**Background**

Event crews, site crews and emergency teams need mains power where a generator's noise and fumes are not allowed. A 4.2 kWh battery is too heavy to carry across grass, gravel and ramps. We want a tracked battery carrier: a power station that drives itself there by remote control and carries some kit on top.

**Goals**

- 4.2 kWh stored; 3 kW at 120 V AC.
- Six ground-fault-protected NEMA 5-15 sockets, and USB charging for eight devices.
- 30 kg of kit on top, spread evenly.
- At least 0.8 m/s on the level. With its load, it drives on 8-degree ramps and turns on the spot.
- It stays parked on such a ramp without power, yet can be pushed on level ground with a flat battery.
- It stands still within 0.6 s of losing radio contact, and has a stop control on the machine.

**Constraints**

- At most 750 mm long, 650 mm wide (doorways) and 550 mm high (under a van's shelf).
- At most 110 kg without kit.
- Clears 50 mm obstacles between the tracks.
- Charged by the customer's existing charger through a grey SB175 two-pole connector, face 55 x 25.4 mm.
- Used in dry weather at 0 to 30 °C, on wet or muddy ground; IP20.
- 200 a year. Works cost at most $4,000 each; all tooling together at most $20,000.

The maker is a mid-sized equipment builder. It has its own machining, sheet-metal, welding and assembly shops, and regular suppliers of castings, forgings, rubber and plastic mouldings, extrusions, printed parts, electronics, cut sheet goods and coatings.

**Design reasoning**

**What the ground asks of each track**

1. **Load cases.** I take the limits: 110 kg plus 30 kg is 140 kg, or 1,373 N.
   - An 8-degree ramp pulls 1,373 x sin 8° = 191 N.
   - Turning on the spot is harder. With 427 mm of track on the ground and friction of 0.7, the resisting moment is 0.7 x 1,373 x 0.427 / 4 = 103 N m. Tracks 410 mm apart need 250 N each, which is 23 N m at the cords' 93 mm radius. Rolling loss, taken as 8% of the weight, adds 5 N m. Each side needs about 28 N m.
   - For rough ground I double the static loads.

**Fitting 4.2 kWh through a doorway**

2. **Cells.** Lead-acid at about 35 Wh/kg would weigh 120 kg, more than the whole carrier may. Sixteen iron-phosphate cells give 16 x 3.2 V x 82 Ah = 4.2 kWh and weigh 27 kg.
3. **Box above the tracks.** A 540 mm box between two 136 mm tracks would be 812 mm wide. Putting only the battery down there fails too: the tracks' inner edges are 274 mm apart, and the pack with its tie rods takes 282 mm. So the box lies over the tracks, 13 mm above the highest cleats. The price is a high centre of mass.
4. **Two rows of eight cells.** One row of sixteen is 593 mm long, plus 62 mm for the clamp's flanges. In a 750 mm box with 28 mm recesses that leaves 39 mm, and the AC outlets alone need 40 mm behind their panel.
5. **Inverter upright beside the pack.** Laid on top, its 75 mm would raise 498 mm to 573 mm. On a tray behind the battery it lines up with two 60 mm fans. At 90% efficiency it sheds about 330 W; an estimated 50 m³/h of air warms by about 20 K.

**Drives that hold on a ramp but can be pushed**

6. **Spur gearmotors with brakes.** A 350 W motor at 3,000 rpm gives 1.1 N m; 30:1 at 85% makes 28 N m, with 56 N m at peak. A worm gear of that ratio would hold by itself, but then its efficiency is under 50%, so it gives less than 17 N m and cannot be pushed. The spur gears back-drive, so each armature has a 0.6 N m spring-applied brake. That holds 18 N m per sprocket, or 387 N for both, against 191 N. Brakes of 1.5 N m would hold 968 N, but could pitch the carrier over if power fails on the way downhill. Two release screws per motor, reached from the 74 mm gap between the motors, free it for pushing.
7. **Speed and clearance.** Ten teeth x 58.4 mm x 100 rpm is 0.97 m/s. The motors lie 46 mm ahead of the sprockets. The right one is at the same height, which leaves 60 mm below its 104 mm cap. The same unit is turned over for the other side, so the left gear case has its layshaft bulge below. Set level, it would be 112 - 30.9 - 32.5 = 48.6 mm above the floor, which is 1.4 mm too low. So the left gearmotor and its plate are turned 8° about the output shaft, motor end up: 112 - 45 x sin 35.3° - 32.5 = 53.5 mm. That is the lowest point between the tracks.
8. **Motor plate, 8 mm S235.** Peak torque pulls 602 N, and I add 500 N of track tension. On a 58 mm lever that is 64 N m. Through the bolt holes, 44 mm of plate is left: 44 x 8² / 6 = 469 mm³, so 136 MPa against 235. The ground's load on the sprocket and fatigue at the holes are not in that sum; both must be worked out before release.

**Running gear that fits a bought track**

9. **Sprocket.** This is where the tooling money goes. Milling 400 wheels a year from 48 mm nylon plate would turn most of it into chips. The PA6-GF30 moulding has 3 mm walls, 1-degree draft (half a degree in the hexagon) and the same form on both faces, so one mould serves both sides. A steel hub drives it through a 27 mm hexagon.
10. **Wheels and idler.** The lug rows are 28 mm apart. Two bought 24 mm scooter wheels a side run between them, unsprung, which is cheap but hard-riding. The idler slides from -5 to +15 mm on an M8 screw.
11. **Frame.** A bent 3 mm tub with 40 x 30 mm tube beams needs no pattern or mould, unlike a cast frame. It also houses the motor driver and the 12 V converter.

**Power, panels and stopping**

12. **Box and rack.** The box is welded 1.5 mm sheet; a moulded housing this size would use up the tooling budget. Its rear panel carries three GFCI outlet pairs, four USB-A and four USB-C sockets, and the charging connector. Four cross bars on two rails take 74 N of kit each.
13. **Supply.** Inverter 65 A, drives 18 A and converter 2.5 A make 86 A through a 125 A breaker and a 150 A fuse. Main cables are 25 mm² silicone, and long runs are clipped to the floor.
14. **Stop chain.** The control board notices when the radio pulses stop. The driver then ramps down in 0.4 s and drops the brakes, and a contactor opens after 0.75 s. Two red latching mushroom heads, at front and rear, lie in the same line. A flush 16 mm button at the front would be hard to hit, and out of reach from behind.

**Making 200 a year**

- Laser and press brake: tub, box, pans, lid, tray, end plates.
- Saw and mill: beams, axle seats, rack tubes, tension blocks.
- Turning: idlers, hubs, spacers.
- Moulding: sprocket only.
- Cut sheet: battery insulation and foam.
- Bought: gearmotors, tracks, wheels, cells, inverter, driver, switchgear.
- Chassis, box, lid and rack are powder-coated; the inverter tray is zinc plated. Large blanks have their edges brushed by hand, which costs labour.

**Assembly and service**

1. Weld and coat chassis, box, lid and rack.
2. Fit tension blocks before the saddle bolts, which would bar their way. Then fit driver, converter, gearmotors and hubs.
3. Lay each track round its loose sprocket, wheels and idler, and slide the set on. The 24 mm lugs cannot be levered over the wheels, so a track change repeats this.
4. Plug in the leads and lay the deck on its pins.
5. Fit the panels, then bolt the box on from below with six M8 bolts; it comes off again unopened.
6. Lower in the covered battery, then the inverter tray. Wire, test, and close lid and rack.

**Check against the brief**

- Energy and AC power: 4.2 kWh and 3 kW, met by rating. Cooling at 30 °C: to be tested. Charging at 0 °C: not shown; the cells' data sheet must allow it.
- Sockets: six AC and eight USB, met. USB at full load: to be tested. So is the outlets' ground-fault trip, which needs a bond between neutral and earth. The outlets' terminal block has a link for that bond, and the inverter is one that allows it.
- Kit, 30 kg: to be tested. The bars are lightly loaded. On the box's rim the lid would stand on a strip only about 0.3 mm wide, and on none on one side if it sat 0.3 mm off-centre. So four 4 mm stops on the two side lips inside the rim carry it, 0.5 mm clear of the rim, and these lips are 10 mm wider there; the end lips have the rack's screws just above them. Lid, rack and kit weigh 39 kg. Doubled, that is 191 N a stop on a 20.5 mm lever, and 110 x 1.5² / 6 = 41 mm³ of lip takes it at 95 MPa, against about 140.
- Size: about 656 x 554 x 498 mm against 750 x 650 x 550, met.
- Mass: estimated at 90 kg; a sum of the pieces comes nearer 98 kg. Met either way against 110 kg.
- Speed: 0.97 m/s against 0.8, met.
- Ramp: about 14 N m a side with rolling loss, against 28; met.
- Turning on the spot: met within the 56 N m peak, but it uses all of the continuous rating. Long turning: to be tested.
- Parking: 387 N against 191 N, met.
- Pushing: brake release provided; effort to be tested.
- Radio stop: the ramp takes 0.4 s, which leaves 0.2 s for noticing the loss. The delays of receiver and control board aren't specified yet, and must fit into that. To be tested.
- Stop control: met, with a red latching 40 mm mushroom head at the front and another at the rear.
- Clearance: 53.5 mm under the left gear case against 50, met on paper; the motors clear 60 mm. To be measured with kit on top, as the cleats give.
- Charger connector: met, a grey SB175 with a 55 x 25.4 mm face. Whether the charger's voltage suits sixteen iron-phosphate cells is open, and must be asked of the buyer.
- IP20: met, with 4 mm grille slots against 12.5 mm. It is not rainproof.
- Wet or muddy ground: not shown. The tub has drain holes and the motor plugs are sealed, but the gearmotors show no seal except at the output shaft, and release screws pierce their tails. A sealed version must be specified.
- Volume: 200 a year suits these processes.
- Works cost and tooling: not costed, so $4,000 and $20,000 both stay open until the parts and the mould are priced. Bent sheet, bought drives and a single mould serve them.
- Power lost while driving downhill: the brakes bite without a ramp, and the high battery leaves little margin against pitching. With kit whose centre is 100 mm above the bars, the centre of mass lies about 343 mm up and 185 mm behind the front end of the tracks' contact. So on the ramp the carrier may brake with about 128 x 9.81 x cos 8° x 185 / 343 = 670 N before it pitches. Brakes of 1.5 N m would go on to the limit of grip, about 870 N. Those of 0.6 N m give 2 x 0.6 x 30 / 0.093 = 387 N, and with the losses in gears and tracks 387 / 0.85 + 100 = 555 N. Kit whose centre is 400 mm above the bars would use up the margin. The buyer has yet to say how high the kit stands; if that high, it needs weaker brakes. To be tested.
- Breaker: motor peaks bring 120 A for seconds, above its 110 A rating in a warm box. Trip delay to be tested; if it is too short, the driver's peak current must come down.

design.py (build123d, millimetres) builds the pieces and their assembly, and ends with product, the parts list, where each made piece names the folder of its shop programs. Its other words: bodies: what moves as one, the first standing still; joins: how the copies of a body hold; joints: a tree, each at 0 in the pose drawn; couples: gears, screws, belts and cables; rolls: how it runs on the floor; cables: drawn only; order: each copy with the way it comes from, and how far; show: about six seconds of the product at work; along: threaded on before the wire is fixed; carries: the load of its use; yearly: how many are made in a year; spec: the ratings, loads, sizes and flows of such a product; drives: what moves each axis; tools: tool points with their payload. Part 1 of 4:

FILE: design.py
"""Tracked battery carrier: a 4.2 kWh, 3 kW power station on a skid-steer chassis. The lamp end (-x) is the front, -y the left side."""

import math

from build123d import *


SIDES = (-1, 1)
CLEAR = {3: 3.4, 4: 4.5, 5: 5.5, 6: 6.6, 8: 9, 16: 17}  # clearance holes
CLINCH = {3: (4.2, 6.3, 1.5), 4: (5.4, 7.9, 2), 5: (6.4, 8.7, 2), 6: (8.7, 11, 4)}  # clinch nuts: hole, body, height
CLINCH_SHANK = 0.9
WELD_NUT_HOLE = 10.5  # takes the spigot of a DIN 929 M8 nut
STANDOFF_D, STANDOFF_L, STANDOFF_BORE = 4.2, 10, 6
EDGE_BREAK, BRUSHED_HOLE = 0.2, 8  # brushed onto the cut edges of blanks that are too large to tumble, and onto their holes from this size
PCB, PCB_R, PCB_HOLE = 1.6, 2, 3.2

# Tracks
TRACK_Y, TRACK_W, TRACK_T, TRACK_LINKS = 205, 136, 6, 24
CLEAT_H, CLEAT_ROOT, CLEAT_TIP = 16, 14, 8
CHEVRON = [(68, -12), (46, -8), (43, -9), (36, -3), (8, 11)]  # from the middle, and along the track from a lug
TREAD_BLOCK = [(16, -20), (6, -15)]
TREAD_GROOVES = (15, 21, 27, 33)
LUG_H, LUG_ROOT, LUG_TIP, LUG_IN, LUG_TOP, LUG_OUT, LUG_FIRST = 24, 22, 14, 14, 24, 58, 4
TRACK_FLOOR = CLEAT_H + TRACK_T  # the face that the wheels run on

# Sprockets and hubs
SPROCKET_X, SPROCKET_R, SPROCKET_TEETH, SPROCKET_PHASE = -214, 90, 10, 3
SPROCKET_Z = TRACK_FLOOR + SPROCKET_R
SPROCKET_WALL, SPROCKET_RIB, SPROCKET_DRAFT = 3, 2.5, 1
SPROCKET_WEB, SPROCKET_FILLET, POCKET_R = 2.5, 1, 1.1  # the radii at the floors of its pockets and in their upright corners
RIM_W, STAR_W, STAR_TIP_R, STAR_ROOT_R, RING_R = 20, 48, 103, 46, 34  # the star's corners before they are rounded
HUB_D, HUB_L, HUB_FLANGE_D, HUB_FLANGE_T, HUB_PCD, HUB_CHAMFER = 30, 40, 64, 8, 48, 0.5
HUB_FLATS, HUB_PLAY, HUB_DRAFT, HUB_SCREW_HOLE = 27, 0.15, 0.5, 7  # the hexagon drives the sprocket; the screws stand clear in it and only hold the cover
COVER_D, COVER_T = 66, 3
HUB_HOLES = [(HUB_PCD / 2 * math.cos(math.radians(a)), HUB_PCD / 2 * math.sin(math.radians(a))) for a in (30, 150, 270)]
SPRUE_AT, SPRUE_HOLE = (0, HUB_PCD / 2), 6  # the sprue stands on the web's inboard face opposite a cover screw, and is drilled out
SHAFT_D, KEY_W, KEY_L, KEY_SEAT, KEYWAY_DEPTH = 17, 5, 25, 3, 2.3  # DIN 6885

# Idlers and tensioners
IDLER_X, IDLER_D, IDLER_W, BOSS_D, BOSS_W = 213, 156, 20, 88, 44
IDLER_Z = TRACK_FLOOR + IDLER_D / 2
AXLE_D, AXLE_L = 16, 140
IDLER_BEARING = (AXLE_D, 40, 12, 24.4)  # bore, outside, width, inner ring
IDLER_SPAN, IDLER_WAIST, IDLER_PRESS = 40, 34, 0.2  # the press outlasts 40 K of warming, and the waist keeps the wheel between its bearings
TENSION, TENSION_SCREW_L = (-5, 15), 55
AXLE_SLOT, AXLE_SLOT_X = (TENSION[1] - TENSION[0], AXLE_D + 1), IDLER_X + sum(TENSION) / 2
AXLE_BORE, SEAT_S, SEAT_T, SEAT_L = 16.5, 35, 5, 64  # the seat is sawn from angle 35 x 35 x 5
BLOCK_L, BLOCK_PLAY, BLOCK_CHAMFER, TENSION_RISE = 30, (0.4, 1.2), 2, 15  # play across and upward
COLLAR, COLLAR_GAP, COLLAR_WINDOW = (8, 16, 8), 0.2, (14, 18, 5.5)  # DIN 705

# Road wheels
WHEEL_XS, WHEEL_D, WHEEL_W, WHEEL_CORE_D, WHEEL_SPOKES = (-48.5, 72.5), 115, 24, 82, 7
WHEEL_Z = TRACK_FLOOR + WHEEL_D / 2
WHEEL_BEARING, WHEEL_PRESS = (8, 22, 7, 12.5), 0.08
WHEEL_SPACER_L = WHEEL_W - 2 * WHEEL_BEARING[2]

# Chassis
PLATE, HEAVY = 3, 4  # each bends to a radius of its thickness
TUB_Y, TUB_Z, TUB_TOP, TUB_FLANGE = 143, 72, 125, 17
TUB_FRONT, TUB_REAR, TUB_FLANGE_END, TUB_TAIL, TUB_LIP_W = -168, 162, 200, 248, 260
TUB_FLOOR = TUB_Z + PLATE
CROSS_TOP, CROSS_W, CROSS_FLANGE_W, CROSS_FLANGE = 150, 246, 200, 28
CROSS_WINDOW, CROSS_WINDOW_Z, CROSS_HOLES = (28, 20), 124, [(25, 106), (-25, 106), (25, 134)]
MOTOR_PLATE_REAR, MOTOR_PLATE_H, MOTOR_PLATE_T, NOSE_PLAY = -141, 140, 8, 0.8  # its arms above and below the gear case carry the track's pull
MOTOR_SCREW_L = 18
BEAM_W, BEAM_H, BEAM_WALL, BEAM_R, BEAM_Z, BEAM_FRONT, BEAM_REAR = 30, 40, 2, 4, 107, -104, 255  # the tension block enters between the beam's front and the motor plate
BEAM_Y = TUB_Y + BEAM_W / 2
SADDLE_L, SADDLE_TOP_W, SADDLE_BOTTOM = 202, 28, 66
SADDLE_X, SADDLE_Y = sum(WHEEL_XS) / 2, TUB_Y + BEAM_W + HEAVY
SADDLE_BOLTS = [(x, 96) for x in WHEEL_XS]  # through saddle, beam and tub wall
SEAT_Y, SEAT_Z = TUB_Y + BEAM_W + SEAT_T, BEAM_Z - BEAM_H / 2 - SEAT_T
DRAINS, DRAIN_D, ACCESS_D = [(x, s * 128) for s in SIDES for x in (-20, 150)], 8, 25
UPRIGHT_L, UPRIGHT_W, UPRIGHT_WALL, UPRIGHT_R, UPRIGHT_H, UPRIGHT_XS = 40, 20, 2, 4, 135, (-145, -77)
UPRIGHT_Y = TUB_Y - TUB_FLANGE - UPRIGHT_W / 2
BRACKET_L, BRACKET_FLANGE, BRACKET_DEPTH, BRACKET_TOE = 410, 44, 60, 22
DECK_FRONT, DECK_REAR, DECK_W, DECK_PLUG_HOLE, DECK_BOLT_HOLE = -205, 290, 202, 46, 11
STOP_L, STOP_H = 24, 8
TIE_W, TIE_T, TIE_Y, LEAD_D = 4.8, 1.2, 9.5, 7

# Gearmotors: z runs outward from the mounting face, x from the output toward the motor
MOTOR_OFFSET, MOTOR_D, MOTOR_CAP_D = 46, 101, 104
LEFT_TURN = 8  # degrees, motor end up: it lifts the left gear case's layshaft bulge clear of obstacles
CASE_D, LOBE_D, CROWN_L, LOBE_L, NOSE_D, NOSE_L = 84, 32, 17, 25, 50, 33  # the case goes on through the motor plate
CASE_T, CAP_T, CAN_L, TAIL_T, TAIL_DOME = 21, 11, 55, 14, 5
ARMATURE_D, IRON_L, END_TURNS, COMMUTATOR_L, MOTOR_GAP, MAGNET_L = 78, 30, 5, 10, 1, 34
BRAKE_TORQUE, BRAKE_D, BRAKE_BORE, BRAKE_L, BRAKE_PLATE_T = 0.6, 74, 34, 14, 1.5  # the parking brake sits on the bearing's boss inside the tail
DISC_D, DISC_T, DISC_PLAY, DISC_SQUARE = 60, 2, 0.1, 14
BRAKE_PCD, BRAKE_SPACER_D, RELEASE_L, RELEASE_PLAY = 67, 5, 14, 0.5  # of its spacers and release screws
STAGES = ((0.8, 12, 72), (1.25, 12, 60))  # module, teeth of the pinion and of the wheel
CENTRES = [module * (pinion + wheel) / 2 for module, pinion, wheel in STAGES]
LAYSHAFT_X = (CENTRES[1] ** 2 - CENTRES[0] ** 2 + MOTOR_OFFSET ** 2) / (2 * MOTOR_OFFSET)
LAYSHAFT = (LAYSHAFT_X, math.sqrt(CENTRES[1] ** 2 - LAYSHAFT_X ** 2))
CASE_BOLTS, CASE_SCREWS, CASE_BOSS_L = [(-9, 49), (-9, -49)], [(68, 22), (68, -22)], 28
MOTOR_LEAD = (8, -18)
SHOULDER = TRACK_Y - TUB_Y - HUB_L / 2 - HUB_FLANGE_T
SHAFT_END = SHOULDER + HUB_FLANGE_T + HUB_L - WHEEL_SPACER_L - 0.2  # the cover nips the hub, then seats on a wheel spacer at the shaft's end
KEY_Z = SHOULDER + 22

# Box
SHEET, CORNER_R, CORNER_GAP = 1.5, 16, 0.1
BOX_L, BOX_W, BOX_Z, SHELL_H, BAND_H = 650, 540, 237, 201, 31
RIGHT_WALL_L = 540  # shell and lid band are closed by flat pieces, welded in and ground flush
FLOOR_Z, BAND_Z = BOX_Z + SHEET, BOX_Z + SHELL_H
LID_Z = BAND_Z + BAND_H
RECESS_W, RECESS_H, RECESS_D, RECESS_Z = 470, 148, 28, 334
VENT_X, VENT_Z, VENT_W, VENT_H, VENT_D, VENT_PITCH = 99, 342, 65, 138, 15, 70
GRILLE_RADII, GRILLE_SLOT, GRILLE_SPOKE = (27, 21, 15, 9), 4, 2
BUMPER_Y, BUMPER_Z, BUMPER_HOLE, PIN_HOLE_Z = 244.5, 370, 6, 420
LID_SCREW_Z, SIDE_SCREW_XS, END_SCREW_YS = 449, (-250, 0, 250), (-150, 150)
LID_PLAY, LID_HOLE = 0.8, 5  # play all round the lips, whose nuts are flush
LID_SHOULDER = (4, 3)  # the lid screws tighten on their nuts by a shoulder, and so don't draw the band in
LIP_LAP, LIP_FLANGE, LIP_LEG = 15, 12, 15
SIDE_LIP_L, END_LIP_L = BOX_L - 2 * CORNER_R, BOX_W - 2 * (CORNER_R + LIP_LEG + CORNER_GAP)
GASKET_W, GASKET_T, GASKET_GAP, GASKET_INSET = 6, 5, HEAVY, 4.5  # squeezed by 20%, which takes 55 N; the lid's stops set the gap
LIP_TOP = LID_Z - SHEET - GASKET_GAP
LID_STOP, LID_STOP_XS, LID_STOP_IN, LIP_TONGUE = (100, 8), (-245, 245), 16.5, (110, 10)  # the stops carry the lid beside the gasket, on tongues of the side lips
RIM_GAP = 0.5  # between the shell's rim and the lid's band
FOOT_L, FOOT_W, FOOT_H, FOOT_Y, FOOT_BOLT_XS = 580, 40, 15, 80, (-188, 90, 188)  # a straight driver reaches each bolt from below
DECK_Z = BOX_Z - FOOT_H - PLATE
FOOT_BOLTS = [(x, s * FOOT_Y) for s in SIDES for x in FOOT_BOLT_XS]
PINS, PIN_D, PIN_HOLE = [(0, s * FOOT_Y) for s in SIDES], 6, 7  # they place deck and box on the brackets
SOCKETS, SOCKET_D, SOCKET_BARREL, SOCKET_THREAD = [(190, s * 30) for s in SIDES], 29, 27, 11  # signal and power
BOOT_L, BOOT_DROP = 45, 36  # of their angled plugs
RIB_X, RIB_S, RIB_L = 282, 20, BOX_W - 2 * SHEET

# Rack
RACK_H, RACK_WALL, RACK_R = 20, 1.5, 2
RAIL_W, RAIL_Y, BAR_W, BAR_L, BAR_RISE, NOTCH_PLAY = 40, 220, 30, 554, 5, 0.5
BAR_XS = (-310, -103, 103, 310)
RACK_HOLE = 6.5
RACK_SLEEVE, SLEEVE_HOLE = (RACK_HOLE, 10, BAR_RISE + RACK_H - 2 * RACK_WALL), 10.5  # bore, outside, length
RACK_SCREWS = [(x, s * RAIL_Y) for s in SIDES for x in BAR_XS]

# Front panel, from the middle of the recess
LAMP_AT, LAMP_L, LAMP_W, LAMP_EAR, LED_L, LED_W, LAMP_LEAD = (0, 21), 250, 60, 6, 205, 51, (118, 0)
LAMP_HOLES, LAMP_CUP = [(a * 114, b * 24) for a in SIDES for b in SIDES], (9.5, 4)  # the screws sit in cups: across, and the height of the seat
STOP_BUTTON_AT, BUTTON_HOLE = (200, 21), 16.4
STOP_TRAVEL, STOP_BACK = 4, 28  # of both stop buttons: the head's travel, and the depth behind the panel

# Rear panel, from the middle of the recess
DISPLAY_AT, DISPLAY_WINDOW = (-156, 28), (78, 51)
DISPLAY_HOLES = [(a * 47, b * 24) for a in SIDES for b in SIDES]
POWER_BUTTON_AT, REAR_STOP_AT = (-86, 27), (133, 36)
OUTLETS_AT, OUTLET_FACE = [(u, -3) for u in (-40, 12.5, 65)], (33, 66.6)  # NEMA 5-15R pairs
OUTLET_HOLES = [(0, s * 83.3 / 2) for s in SIDES]
OUTLET_KEYS = [(0, 4.4), (0, -5.6)]  # reset and test
USB_AT, USB_BOARD, USB_PITCH, USB_ROWS = (-154.5, -42), (116, 64), 23, (-3, -24)
USB_XS = [(k - 1.5) * USB_PITCH for k in range(4)]
USB_HOLES = [(a * 52, b * 23) for a in SIDES for b in SIDES]
USB_A, USB_C = (13.1, 5.7), (8.9, 3.2)  # USB type A and type C receptacles
PORT_AT, PORT, PORT_POLE = (123, -54), (55, 25.4, 80), 13  # SB175 housing
PORT_HOLE_DEPTH, PORT_PITCH = 52.3, 28.6  # its two holes lie one behind the other, in the rib between the poles
PORT_BRACKET = (64, 50)
BREAKER_AT, BREAKER_NOSE, BREAKER_PIVOT = (206.5, -1.5), (27, 45), (0, -9, -1)  # DIN 43880 nose
BREAKER_HOLES = [(s * 20, 0) for s in SIDES]
PANEL_PLAY, PORT_PLAY = 1, 1.6
PANEL_X = BOX_L / 2 - RECESS_D
PORT_Z = RECESS_Z + PORT_AT[1] - PORT[1] / 2

# Fans
FAN_S, FAN_T, FAN_P, FAN_HOLE, FAN_FLANGE, FAN_BORE, FAN_HUB, FAN_BLADES, FAN_ARM = 60, 25, 50, 4.3, 4, 57, 31, 7, 3
FAN_HOLES = [(a * FAN_P / 2, b * FAN_P / 2) for a in SIDES for b in SIDES]
FANS_AT = [(0, s * VENT_PITCH / 2) for s in SIDES]

# Battery
CELL_W, CELL_T, CELL_H, POLE_H, POLE_X, CELLS_A_ROW, INSULATION = 130, 36, 166, 4, 47, 8, 1
PACK_X, INSULATION_R = -80, 2
CELL_PITCH, ROW_PITCH = CELL_T + INSULATION, CELL_W + INSULATION
CELL_YS = [(k - (CELLS_A_ROW - 1) / 2) * CELL_PITCH for k in range(CELLS_A_ROW)]
PACK_L, PACK_Y = ROW_PITCH + CELL_W, (CELLS_A_ROW * CELL_PITCH + INSULATION) / 2
CELL_Z = FLOOR_Z + INSULATION
POLE_Z = CELL_Z + CELL_H + POLE_H
INNER_POLE, OUTER_POLE = ROW_PITCH / 2 - POLE_X, ROW_PITCH / 2 + POLE_X
PAD_T = 1.5  # foam, squeezed to the insulation's thickness: it presses each row with about 1.7 kN and takes up the cells' swelling
BUSBAR_W, BUSBAR_T, BUSBAR_SLOT = 18, 2, 1.5
END_T, END_L, END_H, END_FOOT, END_FLANGE = 3, 296, CELL_H + 2 * INSULATION, 52, 31
END_STUD_XS, END_STUD_Y, END_SLOT = (-135, 135), 41, (3, 7.5)  # the slots take up the cells' tolerance
ROD_L, RODS = 320, [(a * 138, z) for a in SIDES for z in (30, 137)]
HOLD_S, HOLD_X, HOLD_SCREW_Y, LIFT_X, LIFT_HOLE = 20, 44, 20, 90, 10  # hold-down bars, and lifting holes in the end plates' flanges
HOLD_L, HOLD_Z = 2 * (PACK_Y + END_FLANGE), FLOOR_Z + END_H
HOLD_HOLES, GUARD_HOLES = [(0, s * (PACK_Y + HOLD_SCREW_Y)) for s in SIDES], [(0, s * 110) for s in SIDES]
HOLD_PLACES = [(s * HOLD_X, 0) for s in SIDES]
SIDE_T, SIDE_L, SIDE_H = 4, 2 * PACK_Y - 1, HOLD_Z + HOLD_S - CELL_Z
GUARD_L, GUARD_W, GUARD_T = PACK_L + 2 * SIDE_T, 320, 2  # the terminal cover
MODULE_XS, MODULE_Z, MODULE_HOLES = (60, -68), 82, [(a * 55, b * 35) for a in SIDES for b in SIDES]  # battery manager and control board
BMS_POLES, BMS_POLE_H = [(52.5, 13), (52.5, -13)], 40  # B- and P
CONTROL_BOARD = (120, 80)
CONTROL_PLUGS = {"supply": (-36, -28), "usb": (-20, -28), "link": (4, -28), "coil": (24, -28), "charge": (48, 0), "lamp": (-36, 28), "stop": (-10, 28)}
USB_PLUG, STOP_PLUG = (0, 27.5), (36, 27.5)  # on the USB board's back; the second leads on to the rear stop button

# Inverter and switchgear
TRAY_X, TRAY_W, TRAY_H, TRAY_FOOT, TONGUE_W = 75, 360, 200, 30, 30
TRAY_STUDS = [(87, s * 85) for s in SIDES]  # on tongues that reach out from under the inverter
STAY_W, STAY_TAIL, STAY_LEG, STAY_T, STAY_HOLE = 18, 9, 22, 2, (135, 22)  # the hole is on the end plate's flange
STAY_REACH = TRAY_X - SHEET - PACK_X - STAY_HOLE[0]
INVERTER_Y, INVERTER, INVERTER_WALL, INVERTER_FLANGE = -26, (402, 142, 75), 2, (280, 170)  # its case ends 1.5 short of the fans
INVERTER_HOLES = [(a, b * 78) for a in (-110, 0, 110) for b in SIDES]
INVERTER_BOARD, INVERTER_BOARD_Z, INVERTER_POLES, INVERTER_POLE_H = (370, 136), 11, (-134, -58, 163), 14  # minus, AC and plus
EAR_PITCH, FUSE_PITCH, EAR_T = 60, 92, 3
MAIN_FUSE_AT, DRIVE_FUSE_AT, OUTLET_FUSE_AT, CONTACTOR_AT = (58, 238), (192, 112), (234, -45), (234, 45)
BLOCKS_AT = [(192, -112), (192, 200)]  # minus and plus
EARTH_AT, STRAP_AT, LID_EARTH_AT = (258, -120), (-200, RAIL_Y), (-180, RAIL_Y)

# Cable clips: x, y, and the way that the tab points
CLIP_W, CLIP_T, CLIP_REACH, MAIN_D, LOOM_D = 10, 1.2, 8, 10, 16
MINUS_Y, LOOM_Y, LOOM_X = -216, -250, 240
LEAD_CLIPS = [(110, MINUS_Y, 90), (180, MAIN_FUSE_AT[1], 90)]
LOOM_CLIPS = [(x, LOOM_Y, 90) for x in (-80, 40, 170)] + [(LOOM_X, -205, 0)]
DECK_CLIPS = [(x, y, math.copysign(90, -y)) for _, y in SOCKETS for x in (5, 88)]

# Drive electrics in the tub
DRIVER_AT, DRIVER = (13, 30), (70, 148, 55)
DRIVER_HOLES = [(0, s * 81) for s in SIDES]
CONVERTER_AT, CONVERTER = (-88, -45), (74, 74, 32)
CONVERTER_HOLES = [(s * 44, 0) for s in SIDES]
PLUG, LEFT_PLUG_AT, RIGHT_PLUG_AT = (38, 20, 12), (TUB_FRONT + 16, -55), (-85, 30)
RECEIVER, RECEIVER_AT = (36, 22, 18), (LEFT_PLUG_AT[0], 54)  # on the cross plate's flange, above the dirt in the tub
CROSS_STUDS = [LEFT_PLUG_AT, RECEIVER_AT]


def shifted(origin, points):
    return [(origin[0] + x, origin[1] + y) for x, y in points]


def clip_studs(clips, d):
    return [(x + (d / 2 + CLIP_REACH) * math.cos(math.radians(a)), y + (d / 2 + CLIP_REACH) * math.sin(math.radians(a))) for x, y, a in clips]


END_STUDS = [(PACK_X + x, s * (PACK_Y + END_STUD_Y)) for s in SIDES for x in END_STUD_XS]
EAR_STUDS = [(x, y + s * pitch / 2) for (x, y), pitch in ((DRIVE_FUSE_AT, FUSE_PITCH), (OUTLET_FUSE_AT, EAR_PITCH), (CONTACTOR_AT, EAR_PITCH)) for s in SIDES]
EAR_STUDS += [(x + s * pitch / 2, y) for (x, y), pitch in ((MAIN_FUSE_AT, FUSE_PITCH), (BLOCKS_AT[0], EAR_PITCH), (BLOCKS_AT[1], EAR_PITCH)) for s in SIDES]
FLOOR_STUDS = END_STUDS + shifted((TRAY_X, 0), TRAY_STUDS) + EAR_STUDS + [EARTH_AT, STRAP_AT]
FLOOR_CLIP_STUDS, DECK_CLIP_STUDS = clip_studs(LEAD_CLIPS, MAIN_D) + clip_studs(LOOM_CLIPS, LOOM_D), clip_studs(DECK_CLIPS, MAIN_D)
MODULE_STANDOFFS = [p for x in MODULE_XS for p in shifted((x, MODULE_Z), MODULE_HOLES)]
HOLD_SCREWS, GUARD_SCREWS = ([p for bar in HOLD_PLACES for p in shifted(bar, holes)] for holes in (HOLD_HOLES, GUARD_HOLES))
PANEL_STANDOFFS = shifted(DISPLAY_AT, DISPLAY_HOLES) + shifted(USB_AT, USB_HOLES) + [p for o in OUTLETS_AT for p in shifted(o, OUTLET_HOLES)]
TUB_STUDS = shifted(DRIVER_AT, DRIVER_HOLES) + shifted(CONVERTER_AT, CONVERTER_HOLES) + [RIGHT_PLUG_AT]
CUT, KEEP = Mode.SUBTRACT, Mode.INTERSECT


# Features that many pieces share


def slab(x0, x1, y0, y1, z0, z1, mode=Mode.ADD):
    with Locations(((x0 + x1) / 2, (y0 + y1) / 2, (z0 + z1) / 2)):
        Box(abs(x1 - x0), abs(y1 - y0), abs(z1 - z0), mode=mode)


def pads(length, width, z0, z1, points=((0, 0),), mode=Mode.ADD):
    with Locations(*[(x, y, (z0 + z1) / 2) for x, y in points]):
        Box(length, width, abs(z1 - z0), mode=mode)


def posts(d, z0, z1, points=((0, 0),), mode=Mode.ADD):
    with Locations(*[(x, y, (z0 + z1) / 2) for x, y in points]):
        Cylinder(d / 2, abs(z1 - z0), mode=mode)


def bores(d, points=((0, 0),), plane=Plane.XY, reach=1000):
    with Locations(*[plane.location * Pos(x, y) for x, y in points]):
        Cylinder(d / 2, 2 * reach, mode=CUT)


def circles(d, points):
    with Locations(*points):
        Circle(d / 2, mode=CUT)


def rounded_pad(length, width, r, z0, z1, mode=Mode.ADD):
    with BuildSketch(Plane.XY.offset(z0)) as pad:
        RectangleRounded(length, width, r)
    extrude(pad.sketch, amount=z1 - z0, mode=mode)


def turned(*profile):
    """A round piece about z, from its (radius, z) corners."""
    with BuildPart() as piece:
        with BuildSketch(Plane.XZ):
            Polygon(*profile, align=None)
        revolve(axis=Axis.Z)
    return piece.part


def bent_section(points, t):
    """Sheet of thickness t along a middle line, bent square at each corner to an inside radius of t."""
    middle = [Vector(p) for p in points]
    lefts = [Vector(0, 0, 1).cross((b - a).normalized()) for a, b in zip(middle, middle[1:])]
    mitres = [lefts[0], *(a + b for a, b in zip(lefts, lefts[1:])), lefts[-1]]
    skins = {s: [p + m * (s * t / 2) for p, m in zip(middle, mitres)] for s in SIDES}
    with BuildSketch() as section:
        Polygon(*skins[-1], *skins[1][::-1], align=None)
        for k in range(1, len(middle) - 1):
            inside = round(lefts[k - 1].cross(lefts[k]).Z)
            for s, radius in ((inside, t), (-inside, 2 * t)):
                fillet(section.vertices().sort_by_distance(skins[s][k])[0], radius)
    return section.sketch


def pan(length, width, depth):
    """A tray of box sheet, by its inside sizes: the floor's face on z = 0, four walls up to depth. The corners are welded shut."""
    with BuildPart() as tray:
        pads(length - 2 * SHEET, width - 2 * SHEET, -SHEET, 0)
        for turn, (across, along) in zip((0, 90, 180, 270), ((length, width), (width, length)) * 2):
            plane = Plane(Rot(0, 0, turn) * Plane.XZ.location)
            with BuildSketch(plane):
                add(bent_section([(across / 4, -SHEET / 2), ((across + SHEET) / 2, -SHEET / 2), ((across + SHEET) / 2, depth)], SHEET))
            extrude(amount=along / 2 - SHEET, both=True)
            with BuildSketch(plane):
                with Locations((across / 2, SHEET)):
                    Rectangle(SHEET, depth - SHEET, align=Align.MIN)
            extrude(amount=along / 2 - CORNER_GAP, both=True)
    return tray.part


def brushed(sheet, t, size):
    """A piece of sheet t thick with its cut edges broken on both sides; a size of 0 leaves it as cut. Small holes stay square for their studs, pins and screws.
    The short edges at the ends of bends are drawn square"""
    if not size:
        return sheet
    with BuildPart() as piece:
        add(sheet)
        cut, skin = set(), set()
        for face in piece.faces():
            narrow = 2 * face.area / sum(edge.length for edge in face.edges()) < t
            (cut if narrow else skin).update(face.edges())
        chamfer([edge for edge in piece.edges() if edge in cut and edge in skin and (2 * edge.radius >= BRUSHED_HOLE if edge.is_closed else edge.length > 4 * t)], size)
    return piece.part


def tube(plane, width, height, wall, r, length):
    with BuildPart() as length_of_tube:
        with BuildSketch(plane):
            RectangleRounded(width, height, r)
            RectangleRounded(width - 2 * wall, height - 2 * wall, r - wall, mode=CUT)
        extrude(amount=length)
    return length_of_tube.part


# Chassis


def make_tub(edge=EDGE_BREAK):
    wall_y, floor_z, top_z = TUB_Y - PLATE / 2, TUB_Z + PLATE / 2, TUB_TOP - PLATE / 2
    half = [(wall_y, floor_z), (wall_y, top_z), (TUB_Y - TUB_FLANGE, top_z)]
    low, high = TUB_Z + 2 * PLATE, TUB_TOP - 2 * PLATE  # where the bends leave the wall
    with BuildPart() as tub:
        with BuildSketch(Plane.YZ.offset(TUB_FRONT)):
            add(bent_section([(-y, z) for y, z in half[::-1]] + half, PLATE))
        extrude(amount=TUB_TAIL - TUB_FRONT)
        slab(TUB_REAR, TUB_TAIL, -TUB_Y, TUB_Y, TUB_Z, low, CUT)
        slab(TUB_FLANGE_END, TUB_TAIL, -TUB_Y, TUB_Y, high, TUB_TOP, CUT)
        slab(TUB_FRONT, TUB_FRONT + 2 * PLATE, -TUB_Y, TUB_Y, high, TUB_TOP, CUT)
        fillet(tub.edges().filter_by(Axis.Y).group_by(Axis.X)[-1], 12)
        with BuildSketch(Plane.XZ):  # rear lip
            add(bent_section([(TUB_REAR - PLATE, floor_z), (TUB_REAR + 1.5 * PLATE, floor_z), (TUB_REAR + 1.5 * PLATE, TUB_Z + TUB_FLANGE)], PLATE))
        extrude(amount=TUB_LIP_W / 2, both=True)
        with BuildSketch(Plane.XZ):
            with Locations((AXLE_SLOT_X, IDLER_Z)):
                SlotCenterToCenter(*AXLE_SLOT)
        extrude(amount=TUB_Y, both=True, mode=CUT)
        bores(CLEAR[6], SADDLE_BOLTS, Plane.XZ)
        posts(4, TUB_Z, TUB_FLOOR, TUB_STUDS, CUT)  # for clinch studs
        posts(DRAIN_D, TUB_Z, TUB_FLOOR, DRAINS, CUT)
        posts(ACCESS_D, TUB_Z, TUB_FLOOR, [(FOOT_BOLT_XS[1], s * FOOT_Y) for s in SIDES], CUT)  # a driver reaches the middle box bolts through these
    return brushed(tub.part, PLATE, edge)


def make_cross_plate():
    inner, high = TUB_Y - PLATE, CROSS_TOP - 2 * PLATE
    half = [(inner - HEAVY, TUB_FLOOR), (inner, TUB_FLOOR + HEAVY), (inner, TUB_TOP - 2 * PLATE), (CROSS_W / 2, TUB_TOP - 2 * PLATE), (CROSS_W / 2, high)]
    with BuildPart() as plate:
        with BuildSketch(Plane.YZ):
            Polygon(*half, *[(-y, z) for y, z in half[::-1]], align=None)
            with Locations((0, CROSS_WINDOW_Z)):
                RectangleRounded(*CROSS_WINDOW, 2, mode=CUT)
            circles(CLEAR[4], CROSS_HOLES)
        extrude(amount=PLATE)
        with BuildSketch(Plane.XZ):  # stiffening flange
            add(bent_section([(PLATE / 2, high - 1), (PLATE / 2, CROSS_TOP - PLATE / 2), (CROSS_FLANGE, CROSS_TOP - PLATE / 2)], PLATE))
        extrude(amount=CROSS_FLANGE_W / 2, both=True)
        bores(4, shifted((-TUB_FRONT, 0), CROSS_STUDS))  # for clinch studs
    return plate.part


def motor_plate_blank():
    rear, nose_x, nose_y = SPROCKET_X - MOTOR_PLATE_REAR, CASE_SCREWS[0][0] + 9, CASE_SCREWS[0][1] + 4
    half = [(nose_x, nose_y), (34, MOTOR_PLATE_H / 2), (-30, MOTOR_PLATE_H / 2), (rear, 40)]
    with BuildPart() as plate:
        with BuildSketch() as outline:
            Polygon(*half, *[(x, -y) for x, y in half[::-1]], align=None)
            fillet(outline.vertices(), 8)
            Circle((CASE_D + NOSE_PLAY) / 2, mode=CUT)
            circles(LOBE_D + NOSE_PLAY, [LAYSHAFT])
        extrude(amount=MOTOR_PLATE_T)
    return plate.part


def make_motor_plate():
    with BuildPart() as plate:
        add(motor_plate_blank())
        bores(CLEAR[6], CASE_BOLTS + CASE_SCREWS)
    return plate.part


def make_beam():
    with BuildPart() as beam:
        add(tube(Plane.YZ.offset(BEAM_FRONT), BEAM_W, BEAM_H, BEAM_WALL, BEAM_R, BEAM_REAR - BEAM_FRONT))
        with BuildSketch(Plane.XZ):  # the idler's axle slides here
            with Locations((AXLE_SLOT_X, IDLER_Z - BEAM_Z)):
                SlotCenterToCenter(*AXLE_SLOT)
        extrude(amount=BEAM_W, both=True, mode=CUT)
        with BuildSketch():  # the tension screw's collar goes in here
            with Locations((BEAM_REAR, 0)):
                RectangleRounded(2 * COLLAR_WINDOW[0], *COLLAR_WINDOW[1:])
        extrude(amount=BEAM_H, mode=CUT)
        bores(CLEAR[6], shifted((0, -BEAM_Z), SADDLE_BOLTS), Plane.XZ)
    return beam.part


def make_axle_seat():
    """An angle round the beam's lower corner, its heel on the x axis. The idler's standoff bears on it above and below the slot, and its lower leg butts on the tub's wall."""
    with BuildPart() as seat:
        with BuildSketch(Plane.YZ):
            Rectangle(SEAT_S, SEAT_T, align=Align.MIN)
            Rectangle(SEAT_T, SEAT_S, align=Align.MIN)
        extrude(amount=SEAT_L / 2, both=True)
        with BuildSketch(Plane.XZ):
            with Locations((0, IDLER_Z - SEAT_Z)):
                SlotCenterToCenter(*AXLE_SLOT)
        extrude(amount=SEAT_T, both=True, mode=CUT)
    return seat.part


def make_tension_plate():
    with BuildPart() as plate:
        with BuildSketch():
            RectangleRounded(BEAM_W - 1, BEAM_H - 1, BEAM_R)
            circles(CLEAR[8], [(0, IDLER_Z + TENSION_RISE - BEAM_Z)])
        extrude(amount=HEAVY)
    return plate.part


def make_saddle():
    """Hangs over the beam; y = 0 is its outer face."""
    top = BEAM_Z + BEAM_H / 2 + HEAVY / 2
    with BuildPart() as saddle:
        with BuildSketch(Plane.YZ):
            add(bent_section([(HEAVY / 2, SADDLE_BOTTOM), (HEAVY / 2, top), (SADDLE_TOP_W, top)], HEAVY))
        extrude(amount=SADDLE_L / 2, both=True)
        fillet(saddle.edges().filter_by(Axis.Y).group_by(Axis.Z)[0], 28)
        bores(WELD_NUT_HOLE, [(x - SADDLE_X, WHEEL_Z) for x in WHEEL_XS], Plane.XZ)
        bores(CLEAR[6], shifted((-SADDLE_X, 0), SADDLE_BOLTS), Plane.XZ)
    return saddle.part


def make_upright():
    return tube(Plane.XY, UPRIGHT_L, UPRIGHT_W, UPRIGHT_WALL, UPRIGHT_R, UPRIGHT_H)


def deck_bracket(side):
    """The web lies on the uprights at y = 0, the flange under the deck at z = 0."""
    front, rear = UPRIGHT_XS[0] - UPRIGHT_L / 2, UPRIGHT_XS[1] + UPRIGHT_L / 2
    with BuildPart() as bracket:
        with BuildSketch(Plane.YZ):
            add(bent_section([(-side * PLATE / 2, -BRACKET_DEPTH), (-side * PLATE / 2, -PLATE / 2), (-side * BRACKET_FLANGE, -PLATE / 2)], PLATE))
        extrude(amount=BRACKET_L / 2, both=True)
        with BuildSketch(Plane.XZ):
            Polygon((-BRACKET_L / 2, 0), (-BRACKET_L / 2, -BRACKET_TOE), (front, -BRACKET_DEPTH), (rear, -BRACKET_DEPTH), (BRACKET_L / 2, -BRACKET_TOE), (BRACKET_L / 2, 0), align=None)
        extrude(amount=BRACKET_FLANGE, both=True, mode=KEEP)
        row = side * (FOOT_Y - UPRIGHT_Y + UPRIGHT_W / 2)
        bores(DECK_BOLT_HOLE, [(x, row) for x in FOOT_BOLT_XS])
        bores(PIN_D + 0.1, [(PINS[0][0], row)])
    return bracket.part


def make_left_bracket():
    return deck_bracket(-1)


def make_right_bracket():
    return deck_bracket(1)


def make_deck(edge=EDGE_BREAK):
    with BuildPart() as deck:
        with BuildSketch():
            with Locations(((DECK_FRONT + DECK_REAR) / 2, 0)):
                RectangleRounded(DECK_REAR - DECK_FRONT, DECK_W, 6)
            circles(DECK_BOLT_HOLE, FOOT_BOLTS)
            circles(PIN_HOLE, PINS)
            circles(DECK_PLUG_HOLE, SOCKETS)
            circles(4, DECK_CLIP_STUDS)
        extrude(amount=PLATE)
    return brushed(deck.part, PLATE, edge)


def make_driver_stop():
    with BuildPart() as stop:
        pads(STOP_L, STOP_H, 0, PLATE)
    return stop.part


# Running gear


def sprocket_moulding():
    """Parted in its middle plane: a wheel with a star of ten hollow teeth on each face, which push the track's lugs."""
    pitch, lean, web = 2 * math.pi / SPROCKET_TEETH, math.tan(math.radians(SPROCKET_DRAFT)), SPROCKET_WEB / 2
    with BuildSketch() as outside:
        Polygon(*[(r * math.cos((k + a) * pitch), r * math.sin((k + a) * pitch)) for k in range(SPROCKET_TEETH) for r, a in ((STAR_ROOT_R, -0.5), (STAR_TIP_R, 0))], align=None)
        fillet(outside.vertices().filter_by(lambda v: math.hypot(v.X, v.Y) > SPROCKET_R), 4.2)
        fillet(outside.vertices().filter_by(lambda v: math.hypot(v.X, v.Y) < STAR_ROOT_R + 1), 4)
    with BuildSketch() as socket:  # the hub's hexagon
        RegularPolygon((HUB_FLATS + HUB_PLAY) / 2, 6, major_radius=False)
        fillet(socket.vertices(), 2)

    # Pockets between the teeth, in the teeth, and round the hub
    with BuildSketch() as gullets:
        Circle(SPROCKET_R - SPROCKET_WALL)
        add(outside.sketch, mode=CUT)
    with BuildSketch() as hollows:
        add(outside.sketch)
        offset(amount=-SPROCKET_WALL)
        Circle(RING_R + SPROCKET_WALL, mode=CUT)
        with PolarLocations(STAR_ROOT_R, SPROCKET_TEETH, 180 / SPROCKET_TEETH):
            Rectangle(STAR_ROOT_R, SPROCKET_RIB, mode=CUT)
    with BuildSketch() as cells:  # their ribs run from the hexagon's corners
        Circle(RING_R)
        RegularPolygon((HUB_FLATS + HUB_PLAY) / 2 + SPROCKET_RIB, 6, major_radius=False, mode=CUT)
        with PolarLocations(RING_R, 6):
            Rectangle(2 * RING_R, SPROCKET_RIB, mode=CUT)

    def pocket(plan, floor, top):
        """Drafted from its plan in the middle plane, and rounded in every corner."""
        with BuildPart() as room:
            with BuildSketch(Plane.XY.offset(top)):
                add(plan)
                offset(amount=-POCKET_R)
                offset(amount=POCKET_R + lean * top)
            extrude(amount=floor - top, taper=SPROCKET_DRAFT)
            fillet(room.edges().group_by(Axis.Z)[0], SPROCKET_FILLET)
        return room.part

    def cone(r, height, way):
        return turned((0, 0), (r, 0), (r + way * lean * height, height), (0, height))

    with BuildPart() as boss:  # round a cover screw
        add(cone(HUB_SCREW_HOLE / 2 + SPROCKET_RIB, HUB_L / 2, -1))
        posts(HUB_SCREW_HOLE + 2 * (SPROCKET_RIB + POCKET_R), 0, web)
        fillet(boss.edges().filter_by(GeomType.CIRCLE).group_by(Axis.Z)[1].sort_by(SortBy.RADIUS)[0], SPROCKET_FILLET)

    with BuildPart() as half:
        extrude(outside.sketch, amount=STAR_W / 2, taper=SPROCKET_DRAFT)
        add(cone(SPROCKET_R, RIM_W / 2, -1))
        add(turned((0, HUB_L / 2), (RING_R + lean * HUB_L / 2, HUB_L / 2), (RING_R + 0.6, STAR_W / 2), (0, STAR_W / 2)), mode=CUT)  # the recess for the hub's flange and cover
        for plans, top in ((gullets, RIM_W / 2), (hollows, STAR_W / 2), (cells, HUB_L / 2)):
            with PolarLocations(0, len(plans.faces())):
                add(pocket(plans.faces()[0], web, top), mode=CUT)
        extrude(socket.sketch, amount=HUB_L / 2, taper=-HUB_DRAFT, mode=CUT)
        with Locations(*HUB_HOLES):
            add(boss.part)
            add(cone(HUB_SCREW_HOLE / 2, HUB_L / 2, 1), mode=CUT)
        mirror(about=Plane.XY)
    return half.part


def make_sprocket():
    with BuildPart() as sprocket:
        add(sprocket_moulding())
        bores(SPRUE_HOLE, [SPRUE_AT])
    return sprocket.part


def make_hub():
    bore, flange, barrel, end, c = SHAFT_D / 2, HUB_FLANGE_D / 2, HUB_D / 2, HUB_FLANGE_T + HUB_L, HUB_CHAMFER
    with BuildPart() as hub:
        add(turned((bore + c, 0), (flange - c, 0), (flange, c), (flange, HUB_FLANGE_T - c), (flange - c, HUB_FLANGE_T), (barrel, HUB_FLANGE_T),
                   (barrel, end - c), (barrel - c, end), (bore + c, end), (bore, end - c), (bore, c)))
        with BuildSketch(Plane.XY.offset(HUB_FLANGE_T)):
            Circle(flange)
            RegularPolygon(HUB_FLATS / 2, 6, major_radius=False, mode=CUT)
        extrude(amount=HUB_L, mode=CUT)
        slab(0, bore + KEYWAY_DEPTH, -KEY_W / 2, KEY_W / 2, 0, end, CUT)
        bores(6, HUB_HOLES)  # tapped M6
    return hub.part


def make_hub_cover():
    with BuildPart() as cover:
        with BuildSketch():
            Circle(COVER_D / 2)
            Circle(CLEAR[8] / 2, mode=CUT)
            circles(CLEAR[6], HUB_HOLES)
        extrude(amount=COVER_T)
    return cover.part


IDLER_HALF = [(IDLER_D / 2, IDLER_W / 2 - 1), (IDLER_D / 2 - 1, IDLER_W / 2), (BOSS_D / 2, IDLER_W / 2), (BOSS_D / 2, BOSS_W / 2 - 1), (BOSS_D / 2 - 1, BOSS_W / 2)]
IDLER_SEAT_R, IDLER_SEAT_Z = (IDLER_BEARING[1] - IDLER_PRESS) / 2, IDLER_SPAN / 2 - IDLER_BEARING[2]
IDLER_BORE = [(IDLER_SEAT_R + 0.8, BOSS_W / 2), (IDLER_SEAT_R, BOSS_W / 2 - 0.8), (IDLER_SEAT_R, IDLER_SEAT_Z), (IDLER_WAIST / 2, IDLER_SEAT_Z)]


def make_idler():
    half = IDLER_HALF + IDLER_BORE
    return turned(*half, *[(r, -z) for r, z in half[::-1]])


# Spacers: bore, outside, length, and the chamfer of a nose. They bear on the inner rings only
IDLER_SPACER = (AXLE_BORE, 24, 2 * IDLER_SEAT_Z)
IDLER_STANDOFF = (AXLE_BORE, 30, TRACK_Y - IDLER_SPAN / 2 - SEAT_Y, 3)
WHEEL_SPACER = (8.2, 12, WHEEL_SPACER_L)
WHEEL_STANDOFF = (8.2, 20, TRACK_Y - WHEEL_W / 2 - SADDLE_Y, 4)
SPACER_CHAMFER = 0.3


def spacer(bore, outside, length, nose=SPACER_CHAMFER):
    with BuildPart() as sleeve:
        posts(outside, 0, length)
        for end, size in ((0, SPACER_CHAMFER), (-1, nose)):
            chamfer(sleeve.edges().filter_by(GeomType.CIRCLE).sort_by(Axis.Z)[end], size)
        bores(bore)
    return sleeve.part


def make_idler_spacer():
    return spacer(*IDLER_SPACER)


def make_idler_standoff():
    return spacer(*IDLER_STANDOFF)


def make_wheel_spacer():
    return spacer(*WHEEL_SPACER)


def make_wheel_standoff():
    return spacer(*WHEEL_STANDOFF)


BLOCK_W, BLOCK_H = BEAM_W - 2 * BEAM_WALL - BLOCK_PLAY[0], BEAM_H - 2 * BEAM_WALL - BLOCK_PLAY[1]
BLOCK_Z = BEAM_Z - IDLER_Z


def make_tension_block():
    """Slides in the beam, and backs its walls when the axle's nut is tightened (100 N m). The origin is on the axle's axis."""
    with BuildPart() as block:
        slab(-BLOCK_L / 2, BLOCK_L / 2, -BLOCK_W / 2, BLOCK_W / 2, BLOCK_Z - BLOCK_H / 2, BLOCK_Z + BLOCK_H / 2)
        chamfer(block.edges().filter_by(Axis.X), BLOCK_CHAMFER)
        bores(AXLE_BORE, plane=Plane.XZ)
        bores(8, [(0, TENSION_RISE)], Plane.YZ)  # tapped M8
    return block.part


# Box


def box_plan(inset):
    """Length, width and corner radius, so far inside the box's outer face."""
    return BOX_L - 2 * inset, BOX_W - 2 * inset, CORNER_R - inset


def wrap(height, larger=0):
    """Sheet bent round the box's four corners, open on the right."""
    with BuildPart() as wall:
        with BuildSketch():
            RectangleRounded(*box_plan(-larger))
            RectangleRounded(*box_plan(SHEET - larger), mode=CUT)
            with Locations((0, BOX_W / 2)):
                Rectangle(RIGHT_WALL_L, CORNER_R, mode=CUT)
        extrude(amount=height)
    return wall.part


def make_shell(edge=EDGE_BREAK):
    rear = Plane.YZ.offset(BOX_L / 2)
    with BuildPart() as shell:
        add(wrap(SHELL_H - RIM_GAP))
        pads(2 * BOX_L, RECESS_W, RECESS_Z - BOX_Z - RECESS_H / 2, RECESS_Z - BOX_Z + RECESS_H / 2, mode=CUT)
        pads(VENT_W, BOX_W, VENT_Z - BOX_Z - VENT_H / 2, VENT_Z - BOX_Z + VENT_H / 2, [(VENT_X, 0)], CUT)
        bores(BUMPER_HOLE, [(s * BUMPER_Y, BUMPER_Z - BOX_Z) for s in SIDES], rear, 5)
        bores(3, [(0, PIN_HOLE_Z - BOX_Z)], rear, 5)
    return brushed(shell.part, SHEET, edge)

def make_right_wall(edge=EDGE_BREAK):
    with BuildPart() as wall:
        slab(-RIGHT_WALL_L / 2, RIGHT_WALL_L / 2, 0, SHELL_H - RIM_GAP, 0, SHEET)
        pads(VENT_W, VENT_H, 0, SHEET, [(VENT_X, VENT_Z - BOX_Z)], CUT)  # the air inlet
    return brushed(wall.part, SHEET, edge)


def make_floor():
    with BuildPart() as floor:
        with BuildSketch():
            RectangleRounded(*box_plan(SHEET))
            circles(SOCKET_D + 0.3, SOCKETS)
            circles(6, FLOOR_STUDS)
            circles(4, FLOOR_CLIP_STUDS)
        extrude(amount=SHEET)
    return floor.part


def make_floor_rib():
    """Carries the side walls on the feet."""
    return tube(Plane.YZ.offset(-RIB_L / 2), RIB_S, RIB_S, RACK_WALL, RACK_R, RIB_L)


def make_foot():
    with BuildPart() as foot:
        add(pan(FOOT_L - 2 * SHEET, FOOT_W - 2 * SHEET, FOOT_H - SHEET))
        bores(WELD_NUT_HOLE, [(x, 0) for x in FOOT_BOLT_XS])
        bores(PIN_HOLE, [(PINS[0][0], 0)])
    return foot.part


def make_front_pan():
    with BuildPart() as panel:
        add(pan(RECESS_W, RECESS_H, RECESS_D - SHEET))
        bores(CLINCH[4][0], shifted(LAMP_AT, LAMP_HOLES))
        bores(9, shifted(LAMP_AT, [LAMP_LEAD]))
        bores(BUTTON_HOLE, [STOP_BUTTON_AT])
    return panel.part


def make_rear_pan(edge=EDGE_BREAK):
    with BuildPart() as panel:
        add(pan(RECESS_W, RECESS_H, RECESS_D - SHEET))
        with BuildSketch():
            with Locations(DISPLAY_AT):
                Rectangle(*DISPLAY_WINDOW)
            for places, (width, height, *_) in ((OUTLETS_AT, OUTLET_FACE), ([BREAKER_AT], BREAKER_NOSE), (shifted(USB_AT, [(x, USB_ROWS[0]) for x in USB_XS]), USB_A)):
                with Locations(*places):
                    Rectangle(width + PANEL_PLAY, height + PANEL_PLAY)
            with Locations(PORT_AT):
                Rectangle(PORT[0] + PORT_PLAY, PORT[1] + PORT_PLAY)
            with Locations(*shifted(USB_AT, [(x, USB_ROWS[1]) for x in USB_XS])):
                SlotOverall(USB_C[0] + PANEL_PLAY, USB_C[1] + PANEL_PLAY)
        extrude(amount=-SHEET, mode=CUT)
        bores(BUTTON_HOLE, [POWER_BUTTON_AT, REAR_STOP_AT])
        bores(CLEAR[3], shifted(BREAKER_AT, BREAKER_HOLES))
        if edge:  # the windows are brushed; rim and corners lie in welds
            skins = panel.faces().filter_by(Plane.XY).sort_by(SortBy.AREA)[-2:]
            chamfer([side for skin in skins for window in skin.inner_wires() for side in window.edges() if not side.is_closed or 2 * side.radius >= BRUSHED_HOLE], edge)
    return panel.part


def make_vent_pan():
    with BuildSketch() as grille:
        for r in GRILLE_RADII:
            Circle(r)
            Circle(r - GRILLE_SLOT, mode=CUT)
        Rectangle(FAN_S, GRILLE_SPOKE, mode=CUT)
        Rectangle(GRILLE_SPOKE, FAN_S, mode=CUT)
    with BuildPart() as panel:
        add(pan(VENT_W, VENT_H, VENT_D - SHEET))
        with BuildSketch():
            with Locations(*FANS_AT):
                add(grille.sketch)
        extrude(amount=-SHEET, mode=CUT)
        bores(5.3, [p for fan in FANS_AT for p in shifted(fan, FAN_HOLES)])
    return panel.part


def lip(length, screws):
    """Welded inside the shell's rim (y = 0): it guides the lid, holds its nuts and seats its gasket."""
    with BuildPart() as strip:
        with BuildSketch(Plane.YZ):
            add(bent_section([(SHEET / 2, -LIP_LAP), (SHEET / 2, LIP_TOP - BAND_Z - SHEET / 2), (LIP_FLANGE, LIP_TOP - BAND_Z - SHEET / 2)], SHEET))
        extrude(amount=length / 2, both=True)
        bores(CLINCH[3][0], [(x, LID_SCREW_Z - BAND_Z) for x in screws], Plane.XZ)
    return strip.part


def make_side_lip():
    """Its wall is bent round both corners and its flange is cut to follow, so that the gasket's seat is unbroken. The open corners are welded shut."""
    top, corner = LIP_TOP - BAND_Z, CORNER_R - SHEET
    with BuildPart() as side:
        add(lip(SIDE_LIP_L, SIDE_SCREW_XS))
        for outer, inner, z0, z1 in ((0, SHEET, -LIP_LAP, top - 2 * SHEET), (2 * SHEET, LIP_FLANGE, top - SHEET, top)):
            with BuildSketch(Plane.XY.offset(z0)):
                with Locations((0, BOX_W / 2 - SHEET)):
                    RectangleRounded(*box_plan(SHEET + outer))
                    RectangleRounded(*box_plan(SHEET + inner), mode=CUT)
                Rectangle(BOX_L, 2 * (corner + LIP_LEG), mode=KEEP)
                Rectangle(SIDE_LIP_L, BOX_W, mode=CUT)
            extrude(amount=z1 - z0)
        for x in LID_STOP_XS:
            slab(x - LIP_TONGUE[0] / 2, x + LIP_TONGUE[0] / 2, LIP_FLANGE, LIP_FLANGE + LIP_TONGUE[1], top - SHEET, top)
    return side.part


def make_end_lip():
    return lip(END_LIP_L, END_SCREW_YS)


def make_lid_stop():
    with BuildPart() as stop:
        pads(*LID_STOP, 0, HEAVY)
    return stop.part


def make_port_bracket():
    width, length = PORT_BRACKET
    leg, top = (width - SHEET) / 2, PORT_Z - FLOOR_Z - SHEET / 2
    with BuildPart() as bracket:
        with BuildSketch(Plane.YZ):
            add(bent_section([(-leg, 0), (-leg, top), (leg, top), (leg, 0)], SHEET))
        extrude(amount=length / 2, both=True)
        bores(CLINCH[5][0], [(s * PORT_PITCH / 2, 0) for s in SIDES])
    return bracket.part


def make_lid_band(edge=EDGE_BREAK):
    with BuildPart() as band:
        add(wrap(BAND_H, LID_PLAY))
        bores(LID_HOLE, [(x, LID_SCREW_Z - BAND_Z) for x in SIDE_SCREW_XS], Plane.XZ)
        bores(LID_HOLE, [(y, LID_SCREW_Z - BAND_Z) for y in END_SCREW_YS], Plane.YZ)
    return brushed(band.part, SHEET, edge)


def make_lid_strip(edge=EDGE_BREAK):
    with BuildPart() as strip:
        slab(-RIGHT_WALL_L / 2, RIGHT_WALL_L / 2, 0, BAND_H, 0, SHEET)
        bores(LID_HOLE, [(x, LID_SCREW_Z - BAND_Z) for x in SIDE_SCREW_XS])
    return brushed(strip.part, SHEET, edge)


def make_lid_plate():
    with BuildPart() as plate:
        with BuildSketch():
            RectangleRounded(*box_plan(SHEET - LID_PLAY))
            circles(CLINCH[5][0], RACK_SCREWS)
            circles(6, [LID_EARTH_AT])  # for the earth stud
        extrude(amount=SHEET)
    return plate.part


# Rack

RAIL_CUT, BAR_CUT = BOX_L - 2 * SHEET, BAR_L - 2 * SHEET


def make_rail():
    with BuildPart() as rail:
        add(tube(Plane.YZ.offset(-RAIL_CUT / 2), RAIL_W, RACK_H, RACK_WALL, RACK_R, RAIL_CUT))
        bores(RACK_HOLE, [(x, 0) for x in BAR_XS])
        posts(SLEEVE_HOLE, 0, RACK_H, [(x, 0) for x in BAR_XS], CUT)
    return rail.part


def make_rack_sleeve():
    """Stands in the rail and bears the bar's top wall, so that the screw crushes neither tube."""
    return spacer(*RACK_SLEEVE)


def make_bar():
    with BuildPart() as bar:
        add(tube(Plane.YZ.offset(-BAR_CUT / 2), BAR_W, RACK_H, RACK_WALL, RACK_R, BAR_CUT))
        pads(RAIL_W + NOTCH_PLAY, BAR_W, -RACK_H / 2, RACK_H / 2 - BAR_RISE, [(s * RAIL_Y, 0) for s in SIDES], CUT)
        bores(RACK_HOLE, [(s * RAIL_Y, 0) for s in SIDES])
    return bar.part


def make_rail_cap():
    with BuildPart() as cap:
        rounded_pad(RAIL_W, RACK_H, RACK_R, 0, SHEET)
    return cap.part


def make_bar_cap():
    with BuildPart() as cap:
        rounded_pad(BAR_W, RACK_H, RACK_R, 0, SHEET)
    return cap.part


# Battery and electrics


def make_end_plate():
    """Its face on y = 0 presses the cells; foot and flange point to -y."""
    with BuildPart() as plate:
        with BuildSketch(Plane.YZ):
            add(bent_section([(-END_FOOT, END_T / 2), (-END_T / 2, END_T / 2), (-END_T / 2, END_H - END_T / 2), (-END_FLANGE, END_H - END_T / 2)], END_T))
        extrude(amount=END_L / 2, both=True)
        bores(CLEAR[6], RODS, Plane.XZ)
        bores(STANDOFF_D, MODULE_STANDOFFS, Plane.XZ)
        posts(CLINCH[6][0], END_H - END_T, END_H, shifted((0, -HOLD_SCREW_Y), HOLD_PLACES), CUT)
        posts(CLINCH[5][0], END_H - END_T, END_H, [(s * STAY_HOLE[0], -STAY_HOLE[1]) for s in SIDES], CUT)
        posts(LIFT_HOLE, END_H - END_T, END_H, [(s * LIFT_X, -HOLD_SCREW_Y) for s in SIDES], CUT)
        with BuildSketch():
            with Locations(*[(x, -END_STUD_Y) for x in END_STUD_XS]):
                SlotCenterToCenter(*END_SLOT, rotation=90)
        extrude(amount=END_T, mode=CUT)
    return plate.part


def insulation(length, width, t=INSULATION):
    with BuildPart() as sheet:
        rounded_pad(length, width, INSULATION_R, 0, t)
    return sheet.part


def make_separator():
    return insulation(PACK_L, CELL_H)


def make_row_divider():
    return insulation(CELL_T, CELL_H)


def make_cell_pad():
    return insulation(PACK_L, CELL_H, PAD_T)


def make_liner():
    return insulation(GUARD_L, SIDE_L)


def make_side_board():
    """Stops the cells fore and aft, keeps them off the tie rods, and closes the terminal cover's sides."""
    return insulation(SIDE_L, SIDE_H, SIDE_T)


def make_hold_down_bar():
    """Lies on a row of cells between their poles and vents, and is screwed to both end plates."""
    with BuildPart() as bar:
        pads(HOLD_S, HOLD_L, 0, HOLD_S)
        bores(CLEAR[6], HOLD_HOLES)
        bores(4, GUARD_HOLES)  # tapped M4
    return bar.part


def make_terminal_cover():
    with BuildPart() as cover:
        add(insulation(GUARD_L, GUARD_W, GUARD_T))
        bores(CLEAR[5], GUARD_SCREWS)
    return cover.part


def make_busbar():
    with BuildPart() as busbar:
        with BuildSketch():
            RectangleRounded(CELL_PITCH + BUSBAR_W + 2, BUSBAR_W, 4)
            with Locations(*[(s * CELL_PITCH / 2, 0) for s in SIDES]):
                SlotCenterToCenter(BUSBAR_SLOT, CLEAR[6], mode=CUT)
        extrude(amount=BUSBAR_T)
    return busbar.part


def make_tray():
    """A bulkhead behind the battery, its face on x = 0: it holds the inverter in line with the fans."""
    with BuildPart() as tray:
        with BuildSketch(Plane.XZ):
            add(bent_section([(TRAY_FOOT, SHEET / 2), (-SHEET / 2, SHEET / 2), (-SHEET / 2, TRAY_H - SHEET / 2), (LIP_FLANGE, TRAY_H - SHEET / 2)], SHEET))
        extrude(amount=TRAY_W / 2, both=True)
        for x, y in TRAY_STUDS:
            slab(TRAY_FOOT, x + 10, y - TONGUE_W / 2, y + TONGUE_W / 2, 0, SHEET)
        bores(CLINCH[4][0], shifted((INVERTER_Y, VENT_Z - FLOOR_Z), INVERTER_HOLES), Plane.YZ)
        posts(CLEAR[6], 0, SHEET, TRAY_STUDS, CUT)
    return tray.part


def make_tray_stay():
    """Welded to the tray, and screwed from above to an end plate's flange; the screw's axis is z."""
    with BuildPart() as stay:
        with BuildSketch(Plane.XZ):
            add(bent_section([(-STAY_TAIL, STAY_T / 2), (STAY_REACH - STAY_T / 2, STAY_T / 2), (STAY_REACH - STAY_T / 2, STAY_LEG)], STAY_T))
        extrude(amount=STAY_W / 2, both=True)
        bores(CLEAR[6])
    return stay.part


def board(size, holes):
    with BuildPart() as laminate:
        rounded_pad(*size, PCB_R, 0, PCB)
        bores(PCB_HOLE, holes)
    return laminate.part


def make_control_board():
    return board(CONTROL_BOARD, MODULE_HOLES)


def make_usb_board():
    return board(USB_BOARD, USB_HOLES)


# Bought: tracks and wheels

TRACK_RUN = IDLER_X - SPROCKET_X
TRACK_SLOPE = 2 * math.atan2(SPROCKET_Z - IDLER_Z, TRACK_RUN)
CORD_R = (SPROCKET_R + TRACK_T / 2, (IDLER_D + TRACK_T) / 2)  # the cords' radius round sprocket and idler
TRACK_LENGTH = 2 * TRACK_RUN + CORD_R[0] * (math.pi + TRACK_SLOPE) + CORD_R[1] * (math.pi - TRACK_SLOPE)
TRACK_PITCH = TRACK_LENGTH / TRACK_LINKS


def on_track(s, out, along=0):
    """(x, z) at s along the cords from under the sprocket, forward and over the top; then out from them, and along their tangent."""
    s, front, rear = s % TRACK_LENGTH, CORD_R[0] * (math.pi + TRACK_SLOPE), CORD_R[1] * (math.pi - TRACK_SLOPE)
    if s < front + TRACK_RUN:
        x, z, r, angle, run = SPROCKET_X, SPROCKET_Z, CORD_R[0], 1.5 * math.pi - min(s, front) / CORD_R[0], max(s - front, 0)
    else:
        s -= front + TRACK_RUN
        x, z, r, angle, run = IDLER_X, IDLER_Z, CORD_R[1], math.pi / 2 - TRACK_SLOPE - min(s, rear) / CORD_R[1], max(s - rear, 0)
    return x + (r + out) * math.cos(angle) + (run + along) * math.sin(angle), z + (r + out) * math.sin(angle) - (run + along) * math.cos(angle)


def ruled(sections):
    """A solid through (y, corners in x and z) sections."""
    return Solid.make_loft([Wire.make_polygon([(x, y, z) for x, z in corners]) for y, corners in sections], ruled=True)
